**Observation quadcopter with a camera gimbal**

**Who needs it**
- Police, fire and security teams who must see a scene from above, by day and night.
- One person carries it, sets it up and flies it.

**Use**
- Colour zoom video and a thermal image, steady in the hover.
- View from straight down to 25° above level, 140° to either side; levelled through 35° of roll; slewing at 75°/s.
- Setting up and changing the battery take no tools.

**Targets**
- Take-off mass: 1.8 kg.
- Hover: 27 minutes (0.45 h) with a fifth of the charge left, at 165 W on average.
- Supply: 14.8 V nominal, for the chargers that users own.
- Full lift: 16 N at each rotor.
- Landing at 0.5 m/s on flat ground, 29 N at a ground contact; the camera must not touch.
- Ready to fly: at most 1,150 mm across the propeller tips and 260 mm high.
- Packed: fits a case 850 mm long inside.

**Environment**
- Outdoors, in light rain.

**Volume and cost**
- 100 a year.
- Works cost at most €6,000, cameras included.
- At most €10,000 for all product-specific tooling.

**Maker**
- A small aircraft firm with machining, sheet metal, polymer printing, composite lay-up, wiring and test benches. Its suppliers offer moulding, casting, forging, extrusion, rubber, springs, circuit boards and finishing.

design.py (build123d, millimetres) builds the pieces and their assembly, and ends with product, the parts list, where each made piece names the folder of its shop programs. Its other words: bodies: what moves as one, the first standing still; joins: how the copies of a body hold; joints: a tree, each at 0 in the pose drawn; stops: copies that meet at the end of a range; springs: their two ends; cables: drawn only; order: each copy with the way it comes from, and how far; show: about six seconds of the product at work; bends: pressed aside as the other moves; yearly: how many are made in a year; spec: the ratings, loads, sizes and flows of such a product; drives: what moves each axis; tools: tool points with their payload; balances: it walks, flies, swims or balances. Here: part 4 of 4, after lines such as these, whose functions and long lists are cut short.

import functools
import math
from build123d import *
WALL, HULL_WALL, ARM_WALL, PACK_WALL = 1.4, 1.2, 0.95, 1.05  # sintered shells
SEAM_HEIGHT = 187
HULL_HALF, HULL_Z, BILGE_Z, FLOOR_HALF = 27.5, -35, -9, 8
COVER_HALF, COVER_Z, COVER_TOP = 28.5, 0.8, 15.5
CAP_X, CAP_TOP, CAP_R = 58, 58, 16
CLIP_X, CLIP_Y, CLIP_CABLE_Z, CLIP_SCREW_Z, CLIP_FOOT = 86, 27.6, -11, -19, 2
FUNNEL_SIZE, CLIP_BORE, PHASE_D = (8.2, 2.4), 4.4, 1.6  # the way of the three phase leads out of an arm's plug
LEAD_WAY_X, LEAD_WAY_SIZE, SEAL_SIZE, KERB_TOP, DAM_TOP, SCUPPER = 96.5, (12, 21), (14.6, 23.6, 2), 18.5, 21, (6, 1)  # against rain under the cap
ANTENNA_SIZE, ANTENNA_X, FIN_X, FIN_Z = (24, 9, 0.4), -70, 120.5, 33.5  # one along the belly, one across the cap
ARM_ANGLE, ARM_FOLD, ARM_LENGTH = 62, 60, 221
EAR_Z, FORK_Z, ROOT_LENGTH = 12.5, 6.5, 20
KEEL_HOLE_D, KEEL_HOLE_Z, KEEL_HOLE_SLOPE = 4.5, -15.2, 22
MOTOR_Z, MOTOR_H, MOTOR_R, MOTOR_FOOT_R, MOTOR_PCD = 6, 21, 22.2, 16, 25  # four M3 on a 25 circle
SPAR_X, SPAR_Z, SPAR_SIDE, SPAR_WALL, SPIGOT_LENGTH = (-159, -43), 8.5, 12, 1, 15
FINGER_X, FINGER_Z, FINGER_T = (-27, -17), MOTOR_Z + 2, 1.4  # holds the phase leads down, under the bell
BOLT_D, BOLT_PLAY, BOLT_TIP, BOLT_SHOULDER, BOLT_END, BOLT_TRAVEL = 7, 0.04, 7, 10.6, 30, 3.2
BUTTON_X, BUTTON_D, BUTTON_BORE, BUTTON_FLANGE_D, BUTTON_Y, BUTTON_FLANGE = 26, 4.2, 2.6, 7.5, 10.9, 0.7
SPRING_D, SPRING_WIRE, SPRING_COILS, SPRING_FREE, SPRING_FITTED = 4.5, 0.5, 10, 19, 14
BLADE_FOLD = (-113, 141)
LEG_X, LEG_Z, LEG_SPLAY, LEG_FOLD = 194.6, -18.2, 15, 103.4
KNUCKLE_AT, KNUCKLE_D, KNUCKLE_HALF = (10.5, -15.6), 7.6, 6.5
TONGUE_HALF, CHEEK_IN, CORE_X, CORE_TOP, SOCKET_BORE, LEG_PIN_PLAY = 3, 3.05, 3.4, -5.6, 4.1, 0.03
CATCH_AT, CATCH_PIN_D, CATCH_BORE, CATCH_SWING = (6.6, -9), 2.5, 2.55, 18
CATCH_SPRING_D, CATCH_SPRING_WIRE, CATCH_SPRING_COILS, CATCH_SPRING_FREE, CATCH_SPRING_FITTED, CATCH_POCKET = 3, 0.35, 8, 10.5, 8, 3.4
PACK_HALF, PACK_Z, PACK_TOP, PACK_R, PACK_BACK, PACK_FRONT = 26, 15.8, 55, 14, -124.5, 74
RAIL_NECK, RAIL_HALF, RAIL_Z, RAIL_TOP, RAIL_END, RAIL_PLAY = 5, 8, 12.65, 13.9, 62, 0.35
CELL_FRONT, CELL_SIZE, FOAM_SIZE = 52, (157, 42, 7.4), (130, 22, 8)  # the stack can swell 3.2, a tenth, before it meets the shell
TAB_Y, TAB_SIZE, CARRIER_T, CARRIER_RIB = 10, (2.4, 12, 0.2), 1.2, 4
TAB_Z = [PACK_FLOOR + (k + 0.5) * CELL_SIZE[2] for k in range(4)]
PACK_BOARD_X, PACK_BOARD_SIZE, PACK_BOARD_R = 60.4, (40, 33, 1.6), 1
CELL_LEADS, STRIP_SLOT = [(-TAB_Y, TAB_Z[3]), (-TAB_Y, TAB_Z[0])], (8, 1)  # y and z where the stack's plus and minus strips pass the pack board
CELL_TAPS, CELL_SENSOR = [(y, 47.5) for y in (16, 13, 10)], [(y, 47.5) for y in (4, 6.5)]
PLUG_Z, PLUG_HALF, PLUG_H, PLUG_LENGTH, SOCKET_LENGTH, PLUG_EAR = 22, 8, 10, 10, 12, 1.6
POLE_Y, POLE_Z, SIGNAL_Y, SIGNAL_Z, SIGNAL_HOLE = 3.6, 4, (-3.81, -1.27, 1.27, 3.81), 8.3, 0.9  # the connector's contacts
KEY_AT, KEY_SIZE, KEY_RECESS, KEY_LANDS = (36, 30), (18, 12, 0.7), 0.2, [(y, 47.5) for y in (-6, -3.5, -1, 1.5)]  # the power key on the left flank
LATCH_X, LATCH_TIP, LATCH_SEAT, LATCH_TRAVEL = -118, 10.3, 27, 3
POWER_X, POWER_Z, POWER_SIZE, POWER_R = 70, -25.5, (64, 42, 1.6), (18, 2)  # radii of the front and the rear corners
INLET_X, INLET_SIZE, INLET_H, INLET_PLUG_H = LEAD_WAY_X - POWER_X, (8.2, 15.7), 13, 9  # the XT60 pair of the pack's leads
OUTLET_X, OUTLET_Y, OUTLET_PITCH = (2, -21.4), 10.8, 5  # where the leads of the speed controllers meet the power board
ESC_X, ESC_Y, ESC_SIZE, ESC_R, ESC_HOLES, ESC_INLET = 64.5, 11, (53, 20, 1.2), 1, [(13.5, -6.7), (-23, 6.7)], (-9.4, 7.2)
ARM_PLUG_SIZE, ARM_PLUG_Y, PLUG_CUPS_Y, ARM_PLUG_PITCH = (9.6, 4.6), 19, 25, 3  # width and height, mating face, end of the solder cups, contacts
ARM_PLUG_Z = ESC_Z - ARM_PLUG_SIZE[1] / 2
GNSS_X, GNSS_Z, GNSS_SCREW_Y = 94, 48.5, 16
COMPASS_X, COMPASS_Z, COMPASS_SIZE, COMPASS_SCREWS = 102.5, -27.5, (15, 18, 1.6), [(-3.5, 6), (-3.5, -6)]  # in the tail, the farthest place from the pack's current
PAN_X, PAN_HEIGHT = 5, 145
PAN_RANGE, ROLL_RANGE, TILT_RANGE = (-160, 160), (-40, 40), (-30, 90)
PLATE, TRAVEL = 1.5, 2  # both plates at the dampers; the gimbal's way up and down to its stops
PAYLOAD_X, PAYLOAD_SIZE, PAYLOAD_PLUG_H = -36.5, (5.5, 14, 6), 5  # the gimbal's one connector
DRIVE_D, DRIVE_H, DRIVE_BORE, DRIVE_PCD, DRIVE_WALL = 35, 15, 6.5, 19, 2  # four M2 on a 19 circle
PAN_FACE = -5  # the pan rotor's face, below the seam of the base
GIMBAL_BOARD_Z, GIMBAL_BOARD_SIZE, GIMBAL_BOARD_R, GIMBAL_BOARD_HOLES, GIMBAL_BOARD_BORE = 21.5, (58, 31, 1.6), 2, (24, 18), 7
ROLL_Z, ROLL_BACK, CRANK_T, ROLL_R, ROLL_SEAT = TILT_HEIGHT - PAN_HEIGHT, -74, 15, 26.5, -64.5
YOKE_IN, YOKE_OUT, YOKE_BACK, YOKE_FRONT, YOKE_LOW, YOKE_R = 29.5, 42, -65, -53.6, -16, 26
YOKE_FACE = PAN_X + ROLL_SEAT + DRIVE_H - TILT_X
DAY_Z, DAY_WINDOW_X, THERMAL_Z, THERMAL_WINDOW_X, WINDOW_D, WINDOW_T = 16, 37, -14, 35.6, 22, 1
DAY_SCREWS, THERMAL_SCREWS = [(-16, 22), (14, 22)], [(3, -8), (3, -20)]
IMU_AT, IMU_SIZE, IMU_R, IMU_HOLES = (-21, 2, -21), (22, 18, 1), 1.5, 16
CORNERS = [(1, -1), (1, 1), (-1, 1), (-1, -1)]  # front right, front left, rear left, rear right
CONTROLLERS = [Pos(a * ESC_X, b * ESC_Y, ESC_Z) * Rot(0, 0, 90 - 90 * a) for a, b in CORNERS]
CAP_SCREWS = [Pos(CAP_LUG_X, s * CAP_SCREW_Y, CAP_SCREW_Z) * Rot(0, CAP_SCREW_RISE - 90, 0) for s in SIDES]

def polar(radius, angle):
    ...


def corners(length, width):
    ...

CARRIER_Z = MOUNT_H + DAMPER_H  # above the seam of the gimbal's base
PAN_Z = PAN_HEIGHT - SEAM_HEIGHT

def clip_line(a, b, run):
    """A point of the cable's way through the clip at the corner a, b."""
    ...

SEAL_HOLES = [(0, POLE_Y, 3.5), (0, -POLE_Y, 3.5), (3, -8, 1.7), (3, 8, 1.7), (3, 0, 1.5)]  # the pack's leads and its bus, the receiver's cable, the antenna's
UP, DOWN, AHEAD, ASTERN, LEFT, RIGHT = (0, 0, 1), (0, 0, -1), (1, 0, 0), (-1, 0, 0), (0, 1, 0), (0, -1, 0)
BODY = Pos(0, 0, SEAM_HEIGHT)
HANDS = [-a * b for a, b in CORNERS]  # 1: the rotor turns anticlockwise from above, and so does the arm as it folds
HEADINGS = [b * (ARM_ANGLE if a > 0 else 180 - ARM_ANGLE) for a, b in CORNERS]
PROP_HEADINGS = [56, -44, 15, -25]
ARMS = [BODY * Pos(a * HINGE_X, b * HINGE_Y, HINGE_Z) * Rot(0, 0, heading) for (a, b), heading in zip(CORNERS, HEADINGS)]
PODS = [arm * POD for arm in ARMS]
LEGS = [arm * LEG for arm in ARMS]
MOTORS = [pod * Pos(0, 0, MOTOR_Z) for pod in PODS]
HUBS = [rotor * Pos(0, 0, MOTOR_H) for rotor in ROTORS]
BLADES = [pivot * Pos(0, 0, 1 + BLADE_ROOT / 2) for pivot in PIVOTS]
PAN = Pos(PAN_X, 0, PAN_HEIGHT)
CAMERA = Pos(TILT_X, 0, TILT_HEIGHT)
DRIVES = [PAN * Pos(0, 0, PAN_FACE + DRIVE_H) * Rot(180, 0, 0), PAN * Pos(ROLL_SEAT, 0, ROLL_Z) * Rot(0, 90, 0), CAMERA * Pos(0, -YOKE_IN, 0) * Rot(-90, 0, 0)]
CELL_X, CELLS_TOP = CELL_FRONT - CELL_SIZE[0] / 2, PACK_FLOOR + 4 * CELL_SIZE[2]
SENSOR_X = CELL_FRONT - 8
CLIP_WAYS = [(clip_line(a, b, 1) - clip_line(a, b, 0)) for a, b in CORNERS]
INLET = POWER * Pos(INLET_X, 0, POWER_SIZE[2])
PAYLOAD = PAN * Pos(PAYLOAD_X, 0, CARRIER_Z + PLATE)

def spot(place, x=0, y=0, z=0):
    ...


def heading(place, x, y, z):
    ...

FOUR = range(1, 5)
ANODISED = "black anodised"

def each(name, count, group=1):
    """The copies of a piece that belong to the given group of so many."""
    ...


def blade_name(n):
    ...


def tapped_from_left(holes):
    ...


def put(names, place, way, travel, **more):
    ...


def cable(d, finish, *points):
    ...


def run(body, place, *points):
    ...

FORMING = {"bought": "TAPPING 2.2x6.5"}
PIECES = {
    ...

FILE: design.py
    "Keeper cap": {"bought": "nylon snap-on cap for an anti-drop pin", "material": "PA6", "finish": "black plastic", "grams": 0.05},
    "Leg rod": {"bought": "pultruded carbon rod 4 x 166", "material": "carbon fibre", "finish": "#1c1c1e plastic", "grams": 3.2},
    "Foot": {"bought": "rubber ball end cap 9 for a 4 rod", "material": "rubber", "finish": "#3a3a3e rubber", "grams": 0.4},
    "Day camera": {"bought": "zoom camera block 50 to 5 degrees, 5 V 1.5 W", "material": "aluminium", "finish": "black plastic", "grams": 42, "threads": tapped_from_left(DAY_SCREWS)},
    "Thermal camera": {"bought": "thermal camera core 640 x 480, 34 degrees, 5 V 1 W", "material": "aluminium", "finish": ANODISED, "grams": 24, "threads": tapped_from_left(THERMAL_SCREWS)},
    "Day window": {"bought": "coated glass window 22 x 1", "material": "glass", "finish": "clear", "grams": 1},
    "Thermal window": {"bought": "germanium window 22 x 1", "material": "glass", "finish": "#2b2635 plastic", "grams": 2},
    "Bearing inner ring": {"bought": "BEARING 688"}, "Bearing outer ring": {"bought": "BEARING 688"},
    "Standoff": {"bought": "STANDOFF M3x4"}, "Controller standoff": {"bought": "STANDOFF M2.5x3"}, "Hull insert": {"bought": "INSERT M2.5x5"}, "Camera insert": {"bought": "INSERT M2x4"},
    "Carrier insert": {"bought": "INSERT M3x4"}, "Clinch nut": {"bought": "CLINCH M2.5"},
    "E-clip": {"bought": "DIN6799 3.2"}, "Leg E-clip": {"bought": "DIN6799 3.2"}, "Catch E-clip": {"bought": "DIN6799 1.9"},
    "Cable bush": {"bought": "nylon snap bush for a 10 hole in 1 sheet", "material": "PA6", "finish": "black plastic", "grams": 0.1},
    # The wave washers are drawn flat. They press with 45 and 50 N, which holds a folded leg with 0.1 N m and a blade with 0.06, and lets a blade rock 1 degree at most
    "Leg wave washer": {"bought": "single-wave spring washer 4.3 x 8 x 0.3, free height 0.9, 45 N fitted", "material": "spring steel", "finish": "stainless steel", "grams": 0.1},
    "Blade wave washer": {"bought": "single-wave spring washer 5.3 x 10 x 0.4, free height 0.85, 50 N fitted", "material": "spring steel", "finish": "stainless steel", "grams": 0.1},
    "Cable sleeve": {"bought": "PTFE sleeve 5 x 0.5, cut to 10", "material": "PTFE", "finish": "white plastic", "grams": 0.2},
    "Blade washer": {"bought": "NYLON M5", "finish": "black plastic"},
    # Every screw in metal goes in with medium thread locker. The stack's lock nuts set the squeeze of the grommets.
    "Deck screw": {"bought": "ISO7380 M3x5"}, "Stack screw": {"bought": "ISO7380 M3x14"}, "Stack nut": {"bought": "ISO10511 M3"},
    "Motor screw": {"bought": "ISO7380 M3x6"}, "Carrier screw": {"bought": "ISO10642 M3x6"},
    "Lid screw": {"bought": "ISO7380 M2.5x4"}, "Lid end screw": {"bought": "ISO7380 M2.5x5"}, "Power board screw": {"bought": "ISO7380 M2.5x5"},
    "Blade screw": {"bought": "ISO7380 M3x12", "finish": "stainless steel"}, "Hub screw": {"bought": "ISO10642 M3x6"}, "Leg screw": {"bought": "ISO10642 M3x20"},
    "Controller screw": {"bought": "ISO7380 M2.5x4"}, "Socket screw": {"bought": "TAPPING 2.2x9.5"},
    "Module screw": {"bought": "ISO7380 M2.5x5"}, "Hull screw": {"bought": "ISO7380 M2.5x6"}, "End screw": {"bought": "ISO7380 M2.5x8"},
    "Button screw": {"bought": "ISO7380 M2.5x10"}, "Cover screw": {"bought": "ISO7380 M2.5x22"},
    "Stator screw": {"bought": "ISO7045 M2x5"}, "Rotor screw": {"bought": "ISO7045 M2x5"}, "Sensor screw": {"bought": "ISO7045 M2x4"}, "Camera screw": {"bought": "ISO4762 M2x35"},
    **{f"{name} screw": FORMING for name in ("Clip", "Compass", "Cap", "Receiver", "Pack", "Plug", "Gimbal board", "Bracket", "Inertial board")},
}

BODIES = {
    "frame": ["Deck-1"],
    "pack": ["Pack shell-1", "Pack base-1", "Power key-1", "Cell pad-1", "Tab carrier-1", "Cell thermistor-1", "Pack board-1", "Pack plug-1", "Latch spring-1", *each("Cell", 4), *each("Pack screw", 4), *each("Plug screw", 2)],
    "pack latch": ["Pack latch-1"],
    "crank": ["Crank-1", "Gimbal rotor-1", "Gimbal stator-2", "Roll cap-1", *each("Rotor screw", 4, 1), *each("Stator screw", 4, 2)],
    "yoke": ["Yoke-1", "Gimbal rotor-2", "Gimbal stator-3", "Trunnion-1", "Cable sleeve-1", "Bearing inner ring-1", *each("Tilt cap", 2), *each("Rotor screw", 4, 2), *each("Stator screw", 8, 2)],
    "camera": ["Camera frame-1", "Motor cover-1", "Bearing cover-1", "Gimbal rotor-3", "Bearing outer ring-1", "Camera bracket-1", "Cable bush-1", "Day camera-1", "Thermal camera-1", "Inertial board-1",
               "Day window-1", "Thermal window-1", *each("Rotor screw", 4, 3), *each("Camera insert", 4), *each("Camera screw", 4), *each("Bracket screw", 2), *each("Sensor screw", 4), *each("Inertial board screw", 2)],
}
JOINTS = [
    {"name": "pan", "type": "hinge", "on": "frame", "moves": "crank", "at": spot(PAN), "axis": UP, "range": PAN_RANGE},
    {"name": "roll", "type": "hinge", "on": "crank", "moves": "yoke", "at": spot(DRIVES[1]), "axis": AHEAD, "range": ROLL_RANGE},
    {"name": "tilt", "type": "hinge", "on": "yoke", "moves": "camera", "at": spot(CAMERA), "axis": LEFT, "range": TILT_RANGE},
    {"name": "pack", "type": "slide", "on": "frame", "moves": "pack", "at": spot(BODY, 0, 0, RAIL_Z), "axis": ASTERN, "range": [0, 200], "comes_out": True,
     "after": {"pack latch": LATCH_TRAVEL}, "holds_by": ["Pack latch-1", "Tail-1"]},
    {"name": "pack latch", "type": "slide", "on": "pack", "moves": "pack latch", "at": spot(BODY, LATCH_X, 0, LATCH_SEAT), "axis": UP, "range": [0, LATCH_TRAVEL]},
]
STOPS = [{"joint": "pack", "at": 0, "between": ["Pack plug-1", "Pack socket-1"]}, {"joint": "pack latch", "at": 0, "between": ["Pack latch-1", "Pack base-1"]},
         {"joint": "pack latch", "at": LATCH_TRAVEL, "between": ["Pack latch-1", "Pack shell-1"]}]
SPRINGS = [{"copy": "Latch spring-1", "from": ["pack latch", spot(BODY, LATCH_X, 0, LATCH_SEAT)], "to": ["pack", spot(BODY, LATCH_X, 0, LATCH_SEAT + SPRING_FITTED)]}]
# The standoffs and nuts are clinched and the inserts are melted in, both under "press". Under "glue", antennas, gaskets, seal, key, cells, what sticks to them, buffer, heat pads and
# hub caps are on adhesive tape that peels; trunnion and hinge pins have retaining compound, the rest is epoxy on abraded faces
JOINS = [
    *[[name, "Deck-1", "press"] for name in each("Standoff", 4) + each("Controller standoff", 8) + each("Clinch nut", 6)],
    *[[name, "Hull-1", "press"] for name in each("Hull insert", 6) + each("Carrier insert", 2)],
    *[[name, "Motor cover-1", "press"] for name in each("Camera insert", 4)], *[[f"Hinge bush-{k + 1}", f"Hinge beam-{k // 4 + 1}", "press"] for k in range(8)],
    *[[name, "Hull-1", "glue"] for name in ["Antenna-1", *each("Gasket", 2)]], ["Antenna-2", "Cap-1", "glue"], ["Lead seal-1", "Top cover-1", "glue"], ["Power key-1", "Pack shell-1", "glue"],
    ["Power socket-1", "Power board-1", "solder"], ["Payload socket-1", "Gimbal carrier-1", "glue"], *[[f"Keeper pin-{k}", f"Damper-{k}", "press"] for k in FOUR], *[[f"Keeper cap-{k}", f"Keeper pin-{k}", "snap"] for k in FOUR],
    ["Cell-1", "Pack base-1", "glue"], *[[f"Cell-{k + 1}", f"Cell-{k}", "glue"] for k in (1, 2, 3)], ["Cell pad-1", "Cell-4", "glue"],
    ["Cell thermistor-1", "Cell-4", "glue"], ["Tab carrier-1", "Cell-1", "glue"], ["Pack buffer-1", "Pack socket-1", "glue"],
    ["Pack plug-1", "Pack board-1", "solder"], *[[f"Arm socket-{k}", f"Speed controller-{k}", "solder"] for k in FOUR], *[[name, "Deck-1", "glue"] for name in each("Heat pad", 4)],
    ["Roll cap-1", "Crank-1", "glue"], *[[name, "Yoke-1", "glue"] for name in each("Tilt cap", 2)],
    ["Day window-1", "Camera frame-1", "glue"], ["Thermal window-1", "Camera frame-1", "glue"],
    ["Cable sleeve-1", "Trunnion-1", "press"], ["Cable bush-1", "Camera bracket-1", "snap"], ["Bearing outer ring-1", "Bearing cover-1", "glue"], ["Bearing inner ring-1", "Trunnion-1", "glue"],
]
AXES = [{"joint": name, "by": [f"Gimbal stator-{k}", f"Gimbal rotor-{k}"], "rated": 0.06, "peak": 0.1, "speed": 90} for k, name in enumerate(("pan", "roll", "tilt"), 1)]

for k, (at, leg, hand) in enumerate(zip(ARMS, LEGS, HANDS), 1):
    beam_name = f"Hinge beam-{(k + 1) // 2}"
    stowed = {f"rotor {k}": HEADINGS[k - 1] + 90 - PROP_HEADINGS[k - 1], f"blade {2 * k - 1}": hand * 90, f"blade {2 * k}": -hand * 90}  # both blades lie back along the arm
    BODIES[f"arm {k}"] = [*[f"{name}-{k}" for name in ("Lower shell", "Upper shell", "Arm root", "Spar", "Motor seat", "Leg bracket", "Hinge pin", "E-clip",
                                                       "Lock spring", "Motor stator", "Motor winding", "Leg wave washer")],
                          *each("Motor bearing", 2, k), *each("Motor screw", 4, k), *each("Leg screw", 2, k)]
    BODIES[f"lock {k}"] = [f"Lock bolt-{k}", *each("Lock button", 2, k), *each("Button screw", 2, k)]
    BODIES[f"leg {k}"] = [f"{name}-{k}" for name in ("Leg socket", "Leg rod", "Foot", "Leg pin", "Leg E-clip", "Catch pin", "Catch E-clip", "Catch spring")]
    BODIES[f"catch {k}"] = [f"Leg catch-{k}"]
    BODIES[f"rotor {k}"] = [f"Motor bell-{k}", f"Prop hub-{k}", f"Prop plate-{k}", *[n for name in ("Hub screw", "Blade sleeve", "Blade washer", "Blade wave washer", "Blade screw") for n in each(name, 2, k)]]
    JOINTS += [
        {"name": f"fold {k}", "type": "hinge", "on": "frame", "moves": f"arm {k}", "at": spot(at), "axis": [0, 0, hand], "range": [0, ARM_FOLD],
         "after": {f"lock {k}": BOLT_TRAVEL, **stowed}, "holds_by": [f"Lock bolt-{k}", beam_name]},
        {"name": f"lock {k}", "type": "slide", "on": f"arm {k}", "moves": f"lock {k}", "at": spot(at, BUTTON_X), "axis": heading(at, *AHEAD), "range": [0, BOLT_TRAVEL]},
        {"name": f"leg {k}", "type": "hinge", "on": f"arm {k}", "moves": f"leg {k}", "at": spot(leg), "axis": heading(leg, *LEFT), "range": [0, LEG_FOLD], "lifted": True,
         "after": {f"catch {k}": CATCH_SWING}, "holds_by": [f"Leg catch-{k}", f"Leg bracket-{k}"]},
        {"name": f"catch {k}", "type": "hinge", "on": f"leg {k}", "moves": f"catch {k}", "at": spot(leg, CATCH_AT[0], 0, CATCH_AT[1]), "axis": heading(leg, *LEFT), "range": [0, CATCH_SWING]},
        {"name": f"rotor {k}", "type": "hinge", "on": f"arm {k}", "moves": f"rotor {k}", "at": spot(MOTORS[k - 1]), "axis": heading(MOTORS[k - 1], *UP)},
    ]
    STOPS += [{"joint": f"fold {k}", "at": angle, "between": [f"Arm root-{k}", beam_name]} for angle in (0, ARM_FOLD)]
    STOPS += [{"joint": f"lock {k}", "at": 0, "between": [f"Lock bolt-{k}", beam_name]}, {"joint": f"lock {k}", "at": BOLT_TRAVEL, "between": [f"Lock button-{2 * k}", f"Arm root-{k}"]},
              {"joint": f"leg {k}", "at": 0, "between": [f"Leg socket-{k}", f"Leg bracket-{k}"]}, {"joint": f"leg {k}", "at": LEG_FOLD, "between": [f"Foot-{k}", f"Lower shell-{k}"]}]
    STOPS += [{"joint": f"catch {k}", "at": angle, "between": [f"Leg catch-{k}", f"Leg socket-{k}"]} for angle in (0, CATCH_SWING)]
    SPRINGS += [{"copy": f"Lock spring-{k}", "from": [f"lock {k}", spot(at, BOLT_END)], "to": [f"arm {k}", spot(at, BOLT_END + SPRING_FITTED)]},
                {"copy": f"Catch spring-{k}", "from": [f"leg {k}", spot(leg, CORE_X, 0, KNUCKLE_AT[1])], "to": [f"catch {k}", spot(leg, CORE_X + CATCH_SPRING_FITTED, 0, KNUCKLE_AT[1])]}]
    JOINS += [[f"{one}-{k}", f"{other}-{k}", how] for one, other, how in (
        ("Leg rod", "Leg socket", "glue"), ("Foot", "Leg rod", "glue"), ("Hinge pin", "Arm root", "glue"),
        ("Spar", "Arm root", "glue"), ("Motor seat", "Spar", "glue"), ("Lower shell", "Spar", "glue"), ("Upper shell", "Spar", "glue"), ("Upper shell", "Lower shell", "glue"))]
    AXES += [{"joint": f"rotor {k}", "by": [f"Motor stator-{k}", f"Motor bell-{k}"], "rated": 0.2, "peak": 0.35, "speed": 30000}]
    for n in (2 * k - 1, 2 * k):
        BODIES[f"blade {n}"] = [blade_name(n)]
        JOINTS += [{"name": f"blade {n}", "type": "hinge", "on": f"rotor {k}", "moves": f"blade {n}", "at": spot(BLADES[n - 1]), "axis": heading(BLADES[n - 1], 0, 0, hand),
                    "range": BLADE_FOLD, "holds_by": [f"Blade wave washer-{n}", blade_name(n)]}]
        STOPS += [{"joint": f"blade {n}", "at": angle, "between": [blade_name(n), f"{name}-{k}"]} for angle, name in zip(BLADE_FOLD, ("Prop hub", "Prop plate"))]


def arm_steps(k):
    """Leg, rotor and arm are built on the bench. The rotor is balanced there, and the arm's cable is threaded through the spar before its plug goes on."""
    at, pod, leg, hub_at, (a, b) = ARMS[k - 1], PODS[k - 1], LEGS[k - 1], HUBS[k - 1], CORNERS[k - 1]
    pair = lambda name: each(name, 2, k)
    side = 1 if b > 0 else 2
    clip = f"{'Cable clip' if a == b else 'Mirrored cable clip'}-{side}"
    return [
        {"group": f"leg {k}", "steps": [{"put": [f"Leg socket-{k}"]}, put(f"Leg rod-{k}", leg, DOWN, 20), put(f"Foot-{k}", leg, DOWN, 12)]},
        {"group": f"catch {k}", "steps": [{"put": [f"Leg catch-{k}"]}, put(f"Catch spring-{k}", leg, ASTERN, 12)]},
        {"group": f"rotor {k}", "steps": [
            {"put": [f"Prop hub-{k}"]}, put(pair("Blade sleeve"), hub_at, UP, 8), put(pair("Blade washer"), hub_at, UP, 8), put([blade_name(2 * k - 1), blade_name(2 * k)], hub_at, UP, 20),
            put(pair("Blade wave washer"), hub_at, UP, 5), put(f"Prop plate-{k}", hub_at, UP, 5), put(pair("Blade screw"), hub_at, UP, 15)]},
        {"group": f"arm {k}", "steps": [
            {"put": [f"Arm root-{k}"]}, put(f"Spar-{k}", pod, AHEAD, 20), put(f"Motor seat-{k}", pod, AHEAD, 20), put(f"Lower shell-{k}", pod, DOWN, 30), put(f"Upper shell-{k}", pod, UP, 30),
            put([f"Motor stator-{k}", f"Motor winding-{k}", *pair("Motor bearing"), f"Motor bell-{k}"], pod, UP, 25), put(each("Motor screw", 4, k), pod, DOWN, 12),
            put(f"Lock spring-{k}", at, ASTERN, 55), put(f"Lock bolt-{k}", at, ASTERN, 45),
            *[put(f"{name}-{2 * k - j}", at, way, 14) for name in ("Lock button", "Button screw") for j, way in ((1, LEFT), (0, RIGHT))],
            put(f"Leg bracket-{k}", pod, DOWN, 8), put(pair("Leg screw"), pod, DOWN, 26), put(f"Leg wave washer-{k}", leg, RIGHT, 8),
            put(f"@leg {k}", leg, DOWN, 16), put(f"Leg pin-{k}", leg, RIGHT, 16), put(f"Leg E-clip-{k}", leg, ASTERN, 7),
            put(f"@catch {k}", leg, AHEAD, 14), put(f"Catch pin-{k}", leg, RIGHT, 16), put(f"Catch E-clip-{k}", leg, ASTERN, 5),
            put(f"@rotor {k}", hub_at, UP, 10), put(pair("Hub screw"), hub_at, UP, 16)]},
        put(f"@arm {k}", at, AHEAD, 30), put(f"Hinge pin-{k}", at, UP, 30), put(f"E-clip-{k}", at, ASTERN, 7),
        put(f"Arm plug-{k}", BODY, (0, b, 0), 16), put(clip, BODY, (0, b, 0), 8), put(f"Clip screw-{2 * side - (a == b)}", BODY, (0, b, 0), 12),
    ]


ORDER = [
    {"put": ["Deck-1"]}, put(each("Standoff", 4), BODY, DOWN, 8), put(each("Controller standoff", 8), BODY, UP, 18),
    put(each("Clinch nut", 3, 1), BODY, RIGHT, 5), put(each("Clinch nut", 3, 2), BODY, LEFT, 5),
    *[{"group": f"beam {k}", "steps": [{"put": [f"Hinge beam-{k}"]}, put(each("Hinge bush", 4, k)[::2], BODY, UP, 8), put(each("Hinge bush", 4, k)[1::2], BODY, DOWN, 8)]} for k in (1, 2)],
    put("@beam 1", BODY, UP, 20), put("@beam 2", BODY, UP, 20), put(each("Deck screw", 4, 1), BODY, LEFT, 10), put(each("Deck screw", 4, 2), BODY, RIGHT, 10),
    put(["Radio-1", "Video encoder-1"], BODY, UP, 20), put(each("Module screw", 4), BODY, DOWN, 10), put(each("Heat pad", 4), BODY, DOWN, 8),
    *[step for k in FOUR for step in ({"group": f"controller {k}", "steps": [{"put": [f"Speed controller-{k}"]}, put(f"Arm socket-{k}", BODY, DOWN, 6)]}, put(f"@controller {k}", BODY, DOWN, 10))],
    put(each("Controller screw", 4), BODY, DOWN, 10), put(each("Spacer", 4), BODY, DOWN, 10),
    # Each speed controller brings its leads along. They are drawn through the power board as it goes on, and soldered and varnished on its underside, in the open.
    {"group": "power board", "steps": [{"put": ["Power board-1"]}, put("Power socket-1", BODY, UP, 6)]}, put("@power board", BODY, DOWN, 20), put(each("Power board screw", 4), BODY, DOWN, 10),

    {"group": "flight board", "steps": [{"put": ["Flight board-1"]}, put(each("Grommet", 4), BODY, UP, 8)]}, put(each("Stack screw", 4), BODY, DOWN, 18), put("@flight board", BODY, UP, 15), put(each("Stack nut", 4), BODY, UP, 12),
    {"group": "sensors", "steps": [{"put": ["Camera bracket-1"]}, put("Cable bush-1", BODY, LEFT, 5), put(["Day camera-1", "Thermal camera-1"], BODY, RIGHT, 10), put(each("Sensor screw", 4), BODY, LEFT, 8)]},
    {"group": "motor side", "steps": [{"put": ["Motor cover-1"]}, put(each("Camera insert", 4), BODY, LEFT, 8), put(["Gimbal stator-3", "Gimbal rotor-3"], BODY, RIGHT, 20), put(each("Rotor screw", 4, 3), BODY, LEFT, 10)]},
    {"group": "bearing side", "steps": [{"put": ["Bearing cover-1"]}, put(["Bearing inner ring-1", "Bearing outer ring-1"], BODY, LEFT, 12), put("Trunnion-1", BODY, LEFT, 12), put("Cable sleeve-1", BODY, LEFT, 12)]},
    {"group": "camera", "steps": [
        {"put": ["Camera frame-1"]}, put(["Day window-1", "Thermal window-1"], BODY, AHEAD, 8), put("Inertial board-1", BODY, LEFT, 20), put(each("Inertial board screw", 2), BODY, LEFT, 20),
        put("@sensors", BODY, LEFT, 30), put(each("Bracket screw", 2), BODY, LEFT, 12), put("@motor side", BODY, RIGHT, 10), put("@bearing side", BODY, LEFT, 10), put(each("Camera screw", 4), BODY, LEFT, 50)]},
    {"group": "gimbal", "steps": [
        {"put": ["Gimbal mount-1"]}, put(["Gimbal stator-1", "Gimbal rotor-1"], BODY, DOWN, 20), put(each("Stator screw", 4, 1), BODY, UP, 18),
        put(each("Damper", 4), BODY, UP, 8), put("Gimbal carrier-1", BODY, UP, 20), put("Payload socket-1", BODY, UP, 6),
        put(each("Keeper pin", 4), BODY, DOWN, 22), put(each("Keeper cap", 4), BODY, UP, 5), put("Crank-1", BODY, DOWN, 15), put(each("Rotor screw", 4, 1), BODY, DOWN, 15),
        put(["Gimbal stator-2", "Gimbal rotor-2"], BODY, AHEAD, 15), put(each("Stator screw", 4, 2), BODY, ASTERN, 15), put("Yoke-1", BODY, AHEAD, 20), put(each("Rotor screw", 4, 2), BODY, AHEAD, 15),
        put("@camera", BODY, AHEAD, 75), put(each("Stator screw", 4, 3), BODY, RIGHT, 20), put(each("Stator screw", 4, 4), BODY, LEFT, 20),
        put("Roll cap-1", BODY, ASTERN, 5), put("Tilt cap-1", BODY, LEFT, 5), put("Tilt cap-2", BODY, RIGHT, 5),
        put("Gimbal board-1", BODY, UP, 10), put(each("Gimbal board screw", 4), BODY, UP, 12)]},
    # The hull carries no soldered lead: only its antenna's plug and the compass's join it to the deck.
    {"group": "hull", "steps": [{"put": ["Hull-1"]}, put(each("Hull insert", 6), BODY, UP, 15), put(each("Carrier insert", 2), BODY, DOWN, 10), put("Antenna-1", BODY, UP, 35)]},
    put("@hull", BODY, DOWN, 35), put(each("Hull screw", 2), BODY, UP, 20),
    put("Lid-1", BODY, UP, 15), put(each("Lid screw", 3, 1), BODY, LEFT, 10), put(each("Lid screw", 3, 2), BODY, RIGHT, 10), put(each("Lid end screw", 4), BODY, UP, 10),
    put(each("Gasket", 2), BODY, UP, 12), put("Top cover-1", BODY, UP, 20), put(each("Cover screw", 4), BODY, UP, 28),
    {"group": "socket", "steps": [{"put": ["Pack socket-1"]}, put(each("Socket grommet", 2), BODY, UP, 8), put(each("Socket eyelet", 2), BODY, UP, 8), put("Pack buffer-1", BODY, ASTERN, 14)]},
    put("@socket", BODY, UP, 12), put(each("Socket screw", 2), BODY, UP, 18),
    # The pack's leads take their plug down through the cover; it is pushed home from the open nose.
    put("Power plug-1", BODY, UP, 40), put("Lead seal-1", BODY, UP, 8), put("Nose-1", BODY, AHEAD, 45), put(each("End screw", 2, 1), BODY, AHEAD, 15),
    *[step for k in FOUR for step in arm_steps(k)],
    {"group": "cap", "steps": [{"put": ["Cap-1"]}, put("Antenna-2", BODY, ASTERN, 75), put("Satellite receiver-1", BODY, ASTERN, 60), put(each("Receiver screw", 2), BODY, DOWN, 40)]},
    put("@cap", BODY, UP, 25), put(each("Cap screw", 2), CAP_SCREWS[0], UP, 40),
    # The tabs are welded on their carrier, and the strips soldered through the board, before stack and board go into the base together.
    {"group": "stack", "steps": [{"put": ["Cell-1"]}, *[put(name, BODY, UP, 25) for name in ("Cell-2", "Cell-3", "Cell-4", "Cell pad-1", "Cell thermistor-1")], put("Tab carrier-1", BODY, AHEAD, 8)]},
    {"group": "monitor", "steps": [{"put": ["Pack board-1"]}, put("Pack plug-1", BODY, AHEAD, 8)]},
    {"group": "cells", "steps": [{"put": ["Pack base-1"]}, put(["@stack", "@monitor"], BODY, UP, 25), put(each("Plug screw", 2), BODY, UP, 30)]},
    {"group": "pack", "steps": [{"put": ["Pack shell-1"]}, put("Power key-1", BODY, LEFT, 5), put("Latch spring-1", BODY, DOWN, 30), put("Pack latch-1", BODY, DOWN, 25), put("@cells", BODY, DOWN, 45), put(each("Pack screw", 4), BODY, DOWN, 14)]},
    {"group": "tail", "steps": [{"put": ["Tail-1"]}, put("Compass-1", BODY, AHEAD, 30), put(each("Compass screw", 2), BODY, UP, 20)]},
    put("@pack", BODY, ASTERN, 210), put("@tail", BODY, ASTERN, 45, aside={"Pack latch-1": [0, 0, LATCH_TRAVEL]}), put(each("End screw", 2, 2), BODY, ASTERN, 15),
    # The gimbal comes last, as a finished and tested unit. Its plug hangs out of the bay on slack leads, and goes on before the unit goes up.
    {"group": "payload", "steps": [{"put": ["@gimbal"]}, put("Payload plug-1", BODY, UP, 8)]}, put("@payload", BODY, DOWN, 30), put(each("Carrier screw", 2), BODY, DOWN, 8),
]


def arm_cables(k):
    """From the power board to a speed controller, and from its plug through keel, root and spar to the motor. At both ends the three phase leads leave their sleeve and lie side by side."""
    (a, b), body, at, pod, controller = CORNERS[k - 1], f"arm {k}", ARMS[k - 1], PODS[k - 1], CONTROLLERS[k - 1]
    inlet, way = (controller * Pos(*ESC_INLET, -2)).position, CLIP_WAYS[k - 1]
    start = (POWER_X + OUTLET_X[a < 0], b * OUTLET_Y, POWER_Z + POWER_SIZE[2] + 1)
    aft = [(28, b * 16, -12, -1, b * 0.25, 0.15), (0, b * 19, -10, *ASTERN), (-27, b * 11.5, -10.3, -1, -b * 0.15, -0.15), (-40, b * ESC_Y, -13.2, *ASTERN), (*inlet, -1, -0.8, 0.3)]
    supply = [(*start, -0.5, 0, 0.85), *([(*inlet, -1, 0.4, 0.5)] if a > 0 else aft)]
    sleeve, flat = clip_line(a, b, 3.5), SPAR_X[1] - SPIGOT_LENGTH
    outside = [(*sleeve, *way), (a * 98.4, b * 40, -22.4, a * 0.73, b * -0.11, -0.67), (a * 113.9, b * 37, -24.4, a * 0.88, b * -0.11, 0.46)]
    rise = polar(1, KEEL_HOLE_SLOPE)
    lines = [cable(4, "black rubber", *run("frame", BODY, *supply)),
             cable(4, "black rubber", *run("frame", BODY, *outside), *run(body, at, (ROOT_LENGTH, 0, KEEL_HOLE_Z, rise[0], 0, rise[1]), (44, 0, -7.8, 1, 0, 0.45), (55, 0, -0.9, 1, 0, 0.62), (66, 0, 2.5, 1, 0, 0.06)),
                   *run(body, pod, (SPAR_X[0] + 2 * SPIGOT_LENGTH, 0, SPAR_Z - 2, *AHEAD), (flat - SPIGOT_LENGTH, 0, MOTOR_Z + 2.2, *AHEAD), (flat, 0, MOTOR_Z + 2.2, *AHEAD)))]
    for n, up in ((-1, -0.5), (0, 0.9), (1, -0.5)):
        lines.append(cable(PHASE_D, "black rubber", *run("frame", BODY, (a * (CLIP_X + n * ARM_PLUG_PITCH), b * PLUG_CUPS_Y, ARM_PLUG_Z, 0, b, 0), (*(sleeve + (a * n * 0.7, -b * n * 0.5, up)), *way))))
        y, z = n * (PHASE_D + 0.1), (MOTOR_Z + FINGER_Z) / 2
        lines.append(cable(PHASE_D, "black rubber", *run(body, pod, (flat, n * 0.85, MOTOR_Z + 2.2 + up, *AHEAD), (FINGER_X[0] - 8, y, z, *AHEAD), (-MOTOR_FOOT_R, y, z, *AHEAD))))
    return lines


def through_gimbal(y):
    """Down the pan shaft, the neck and the knee, to behind the roll motor."""
    return run("crank", PAN, (0, y, -2.4, *DOWN), (-7.2, y, -9.6, *ASTERN), (-16, y, -9.7, *ASTERN), (-32, y, -14.2, -0.85, 0, -0.53), (-57.7, y, -30, -0.85, 0, -0.53), (-68.5, y, -50, -0.08, 0, -1))


def through_yoke(s):
    """Through the roll shaft and along one side of the yoke, in bends of 7.2."""
    y, z = s * 1.5, -s * 1.1
    return [*run("crank", PAN, (-68.4, y, ROLL_Z + 7.2, *DOWN), (-61.2, y, ROLL_Z, *AHEAD)),
            *run("yoke", CAMERA, (YOKE_FACE - 3.8, 0, z, *AHEAD), (YOKE_FACE + 3.4, s * 7.2, z, 0, s, 0), (-56.5, s * 22, 0, 0, s, 0), (-44, s * 35.5, 0, *AHEAD), (-16, s * 37, 0, *AHEAD))]


def through_seal(k):
    """Down through a hole of the lead seal, and aft under the lid."""
    x, y, _ = SEAL_HOLES[k]
    return [(LEAD_WAY_X + x, y, KERB_TOP + 1, *DOWN), (LEAD_WAY_X + x, y, COVER_TOP - 3, *DOWN), (LEAD_WAY_X + x - 5.5, y, 7, *ASTERN)]


def to_payload(y):
    """A bow under the deck, with slack to lower the gimbal by 35, and down into its plug."""
    x, top = PAN_X + PAYLOAD_X, PAN_Z + CARRIER_Z + PLATE + PAYLOAD_SIZE[2] + PAYLOAD_PLUG_H
    return [(17, 7 + y / 2, -8.6, -1, 0.5, 0), (3, 12 + y / 2, -8, *ASTERN), (-14, 4 + y, -9, -1, -0.6, -0.1), (x + 5, y, top + 5, *ASTERN), (x, y, top, *DOWN)]


def from_payload(s, x):
    return run("frame", PAYLOAD, (x, s * PAYLOAD_SIZE[1] / 2, 3.5, 0, s, 0), (x + 1, s * 12, 8.5, 0.3, 0, 1))


BOARD_TOP = GIMBAL_BOARD_Z + GIMBAL_BOARD_SIZE[2]

# Supply rails
#   14.8 V (12 to 16.8 V), 13.5 A hovering, 56 A peak: four cells, pack board (60 A fuse, discharge switch), pack connector, twisted 12 AWG leads, XT60, power board (current sensor,
#   a 20 A fuse for each arm). The key on the pack turns the aircraft on and off. The pack turns itself off after ten minutes under 2 A, or at once if a cell is then under 3.3 V.
#   In flight it reports each cell and the cells' temperature over SMBus, and the flight board lands; it opens only at a short or 2.5 V a cell. Charging has its own contacts and switch.
#   12 V, 2 A: converter on the power board, for the gimbal board, the video encoder and the radio.
#   5 V: one converter on the power board for flight board, satellite receiver and compass, one on the gimbal board for the cameras. Each board makes its own 3.3 V.
# Loads
#   Rotor motors 1 to 4: the 20 A speed controllers under the deck, fed by two 18 AWG leads, signal and return. Each holds its motor to 14 A by its own shunt, and reports
#   current and temperature on the signal line. The arm cable is three thin-wall ETFE 18 AWG phase leads in a sleeve, and ends in a keyed plug under the clip.
#   Pan, roll and tilt motors, 0.8 A each and 1.6 A together, and their encoders: the three bridges of the gimbal board, by one cable of seven 30 AWG cores each.
#   Day and thermal camera, inertial board: the camera cable of fourteen 32 AWG cores through all three shafts, with a serial pair for each camera; video goes on to the encoder and the radio.
#   The gimbal's 12 V, its serial link and the video cross to the hull in one eight-pole plug. Before it lands, the flight board levels the gimbal, where it clears the ground most.
#   The radio sends and receives on the belly's antenna; the one in the cap, crosswise to it, only receives.
#   There is no brake: the motors stop when their signal fails, and the pack's key cuts everything, with the arms open or folded.
# Heavy leads are soldered, the others end in keyed plugs, whose housings go on after threading. Each arm cable is bedded in silicone in the keel's hole.
# Apart from the pack's, the antennas' and the phase leads, each line is a sleeved cable of several cores
TAB_X = CELL_FRONT + TAB_SIZE[0]
LINKS = [(s * TAB_Y, TAB_Z[k], TAB_Z[k + 1]) for k, s in enumerate((1, -1, 1))]
CABLES = [
    *[line for k in FOUR for line in arm_cables(k)],
    *[cable(3.3, colour, *run("frame", BODY, (PACK_FRONT + SOCKET_LENGTH, s * POLE_Y, PLUG_Z + POLE_Z, *AHEAD), (LEAD_WAY_X, s * POLE_Y, COVER_TOP, *DOWN)),
            *run("frame", INLET, (0, s * POLE_Y, INLET_H + INLET_PLUG_H, *DOWN))) for s, colour in ((1, "red rubber"), (-1, "black rubber"))],
    # Flat copper strips, 7 x 0.8, from the end tabs through the board; the folded tabs that link the cells; the taps and the thermistor's leads
    *[cable(0.8, "copper", *run("pack", BODY, (TAB_X, y, z, *AHEAD), (PACK_BOARD_X + PACK_BOARD_SIZE[2], y, z, *AHEAD))) for y, z in CELL_LEADS],
    *[cable(0.4, "aluminium", *run("pack", BODY, (TAB_X, y, low, *UP), (TAB_X, y, high, *UP))) for y, low, high in LINKS],
    *[cable(1, "white rubber", *run("pack", BODY, (TAB_X, y, high, *AHEAD), (PACK_BOARD_X - 2.2, (y + tap[0]) / 2, (high + tap[1]) / 2, 0, tap[0] - y, tap[1] - high), (PACK_BOARD_X, *tap, *AHEAD)))
      for (y, _, high), tap in zip(LINKS, CELL_TAPS)],
    *[cable(0.6, "white rubber", *run("pack", BODY, (SENSOR_X + 5, y, CELLS_TOP + 0.4, *AHEAD), (PACK_BOARD_X, y, z, *AHEAD))) for y, z in CELL_SENSOR],
    # The power key and its lamp
    *[cable(0.6, "white rubber", *run("pack", BODY, (KEY_AT[0] + u, PACK_HALF - KEY_RECESS, KEY_AT[1] + v, *RIGHT), (KEY_AT[0] + u, 22.8, KEY_AT[1] + 4, 0.2, 0, 1), (44 + k, 22.6, 44, 0.4, -0.1, 1),
                                      (50, 15, 50.5, 0.4, -1, 0), (55, y + 4, 50, 0.4, -1, -0.3), (PACK_BOARD_X, y, z, *AHEAD)))
      for k, ((y, z), (u, v)) in enumerate(zip(KEY_LANDS, corners(0.9, 0.9)))],
    # Flight board to pack socket, satellite receiver, compass, power board and radio
    cable(1.5, "grey rubber", *run("frame", BODY, (PACK_FRONT + SOCKET_LENGTH, 0, PLUG_Z + SIGNAL_Z, *AHEAD), *through_seal(2), (30, 0, 7.5, *ASTERN), (4, 14, 6, -1, 0.5, -0.3))),
    cable(1.5, "grey rubber", *run("frame", BODY, (GNSS_X + 3, 8, GNSS_Z, *DOWN), *through_seal(3), (30, 9, 7.5, *ASTERN), (15, 6, 4, -1, 0, -0.4))),
    cable(1.5, "grey rubber", *run("frame", BODY, (-5, 15, 6.5, -0.6, -0.7, 0.3), (-15, 9.5, 8, *ASTERN), (-34, 16, 6.5, *ASTERN), (-80, 12, 6.5, *ASTERN), (-97, 0, -6, *DOWN), (5 - COMPASS_X, 0, COMPASS_Z + 4.5, *DOWN))),
    cable(1.5, "grey rubber", *run("frame", BODY, (15, -4, 4, *AHEAD), (24.5, -5, -5, *DOWN), (32, -8, -12.5, 1, -0.4, -0.4), (41.7, -13.6, -20.5, 0.6, -0.5, -1))),
    cable(1.5, "grey rubber", *run("frame", BODY, (-15, 4, 4, *ASTERN), (-30, 4, 1, *ASTERN))),
    # Encoder to radio, the 12 V leads, and the antennas
    cable(1.5, "blue rubber", *run("frame", BODY, (30, -9, 2, -1, 0, 0.5), (12, -9, 8, *ASTERN), (-12, -9, 8, *ASTERN), (-30, -9, 2, -1, 0, -0.5))),
    cable(1.5, "red rubber", *run("frame", BODY, (85, -10, -20.5, -0.6, 0.4, 0.3), (66, -1, -18, -1, 0, 0.1), (36, 0, -11, -1, 0, 0.2), (25, 0, -4, *UP), (30, 0, 1, *AHEAD))),
    cable(1.5, "red rubber", *run("frame", BODY, (85, -8, -20.5, -0.6, 0.4, 0.3), (66, 1, -18, -1, 0, 0.1), (42, 1.5, -14.5, -1, -0.1, 0.3), (28, -2.5, -7.5, *ASTERN), (-14, 0, -7.5, *ASTERN), (-24, 0, -3.5, -0.55, 0, 0.85), (-30, 0, 1, -1, 0, 0.3))),
    cable(1.2, "black rubber", *run("frame", BODY, (-30, -7, -1, *AHEAD), (-26, -7.5, -6, *DOWN), (-34, -9, -14.5, -1, 0, -0.6), (-50, -6, -27, -1, 0.3, -0.7), (ANTENNA_X + 10, 0, HULL_Z + HULL_WALL + 1, -1, 0.3, -0.2))),
    cable(1.2, "black rubber", *run("frame", BODY, (FIN_X - ANTENNA_SIZE[2], 0, FIN_Z, *ASTERN), *through_seal(4), (30, 4, 8.5, *ASTERN), (-15, 6.5, 8.5, *ASTERN), (-30, 7, 2, -1, 0, -0.4))),
    # The gimbal's 12 V, link and video: slack leads under the deck to its plug, and from its socket to its board
    cable(1.5, "red rubber", *run("frame", BODY, (42, 4.6, -18, -1, 0, 0.8), (30, 8, -9.5, -1, 0.3, 0.2), *to_payload(3.5))),
    cable(1.5, "blue rubber", *run("frame", BODY, (30, 5, 1.5, *ASTERN), (24.5, 5, -4, *DOWN), *to_payload(0))),
    cable(1.5, "grey rubber", *run("frame", BODY, (15, 2, 4, *AHEAD), (23, 2.5, -4, *DOWN), *to_payload(-3.5))),
    cable(1.5, "red rubber", *from_payload(1, 1.2), *run("frame", BODY, (-20, 14.5, -13, *AHEAD), (12, 12, -14, 1, -0.2, 0), (24, 4, -11.8, 1, -0.7, 0), (29.6, 0, -13.4, 0.8, -0.5, -0.6))),
    cable(1.5, "blue rubber", *from_payload(1, -0.6), *run("frame", BODY, (-22, 11.5, -13.4, *AHEAD), (-14, 11, -15.8, 1, 0, -0.6))),
    cable(1.5, "grey rubber", *from_payload(-1, 0), *run("frame", BODY, (-25, -12, -13.4, *AHEAD), (-19, -11.5, -15.8, 1, 0, -0.8))),
    # Pan, roll and tilt motor, and the cameras
    cable(1.8, "grey rubber", *run("frame", PAN, (15, 2.5, BOARD_TOP + 3.5, -1, 0, 0.5), (8, 1, BOARD_TOP + 5, *ASTERN), (2.2, 0, BOARD_TOP - 1, *DOWN), (5.1, 0, PAN_FACE + DRIVE_H, *DOWN))),
    cable(1.8, "grey rubber", *run("frame", PAN, (9, -1.5, BOARD_TOP + 4.5, -1, 0, 0.3), (0, -0.3, BOARD_TOP - 2, *DOWN)), *through_gimbal(-0.3),
          *run("crank", PAN, (-68.7, -0.3, ROLL_Z + 13, *DOWN), (ROLL_SEAT, 0, ROLL_Z + 7, 1, 0, -0.4))),
    cable(1.8, "grey rubber", *run("frame", PAN, (-9, -3, BOARD_TOP + 4.5, 1, 0, 0.3), (0, -2.15, BOARD_TOP - 2, *DOWN)), *through_gimbal(-2.15), *through_yoke(-1),
          *run("yoke", CAMERA, (-6.5, -YOKE_IN, 0, 0.3, 1, 0))),
    cable(2.4, "blue rubber", *run("frame", PAN, (0, -10, BOARD_TOP + 5.5, 0, 1, 0.45), (0, -5.4, BOARD_TOP + 6.7, *LEFT), (0, 1.85, BOARD_TOP - 0.5, *DOWN)), *through_gimbal(1.85), *through_yoke(1),
          *run("yoke", CAMERA, (-7.2, 37.8, 0, *AHEAD), (0, 30.6, 0, *RIGHT)), *run("camera", CAMERA, (0, 11, 0, *RIGHT), (0, 4, DAY_Z - 11, 0, -0.3, 1))),
    cable(1.4, "blue rubber", *run("camera", CAMERA, (-10, 0, DAY_Z - 11, *DOWN), (-4, 0, -8, *AHEAD))),
    cable(1.4, "grey rubber", *run("camera", CAMERA, (-21, 5, DAY_Z - 11, *DOWN), (-21, 5, IMU_AT[2] + 7, *DOWN))),
]


def spin(turns):
    return {f"rotor {k}": hand * 360 * turns for k, hand in zip(FOUR, HANDS)}


product = {
    "name": "Observation quadcopter",
    "yearly": 100,
    "pieces": PIECES, "bodies": BODIES, "joins": JOINS, "joints": JOINTS, "stops": STOPS, "springs": SPRINGS,
    "bends": [["Pack buffer-1", "Pack base-1"], ["Pack buffer-1", "Pack shell-1"]],
    "drives": AXES,
    "tools": [{"on": "Camera frame-1", "at": spot(CAMERA, DAY_WINDOW_X, 0, DAY_Z), "payload_kg": 0}],
    "balances": True,
    "cables": CABLES,
    "order": ORDER,
    "show": [{"move": spin(2), "seconds": 1, "steady": True},
             {"move": {**spin(6), "pan": -100, "tilt": 25}, "seconds": 1.5, "steady": True},
             {"move": {**spin(11), "pan": 80, "roll": 20, "tilt": 60}, "seconds": 2, "steady": True},
             {"move": {**spin(14), "pan": 30, "roll": -20, "tilt": 90}, "seconds": 1.2, "steady": True},
             {"move": {**spin(17), "pan": 0, "roll": 0, "tilt": 0}, "seconds": 1.3, "steady": True}],
    "spec": {"grams": 1800, "size": [None, None, SEAM_HEIGHT + CAP_TOP], "volts": 14.8, "watts": 165, "run_hours": 0.45,
             "loads": [{"on": "Prop hub-1", "newtons": 16, "way": UP}, {"on": "Foot-1", "newtons": 29, "way": UP}]},  # full thrust; a landing at 0.5 m/s
}
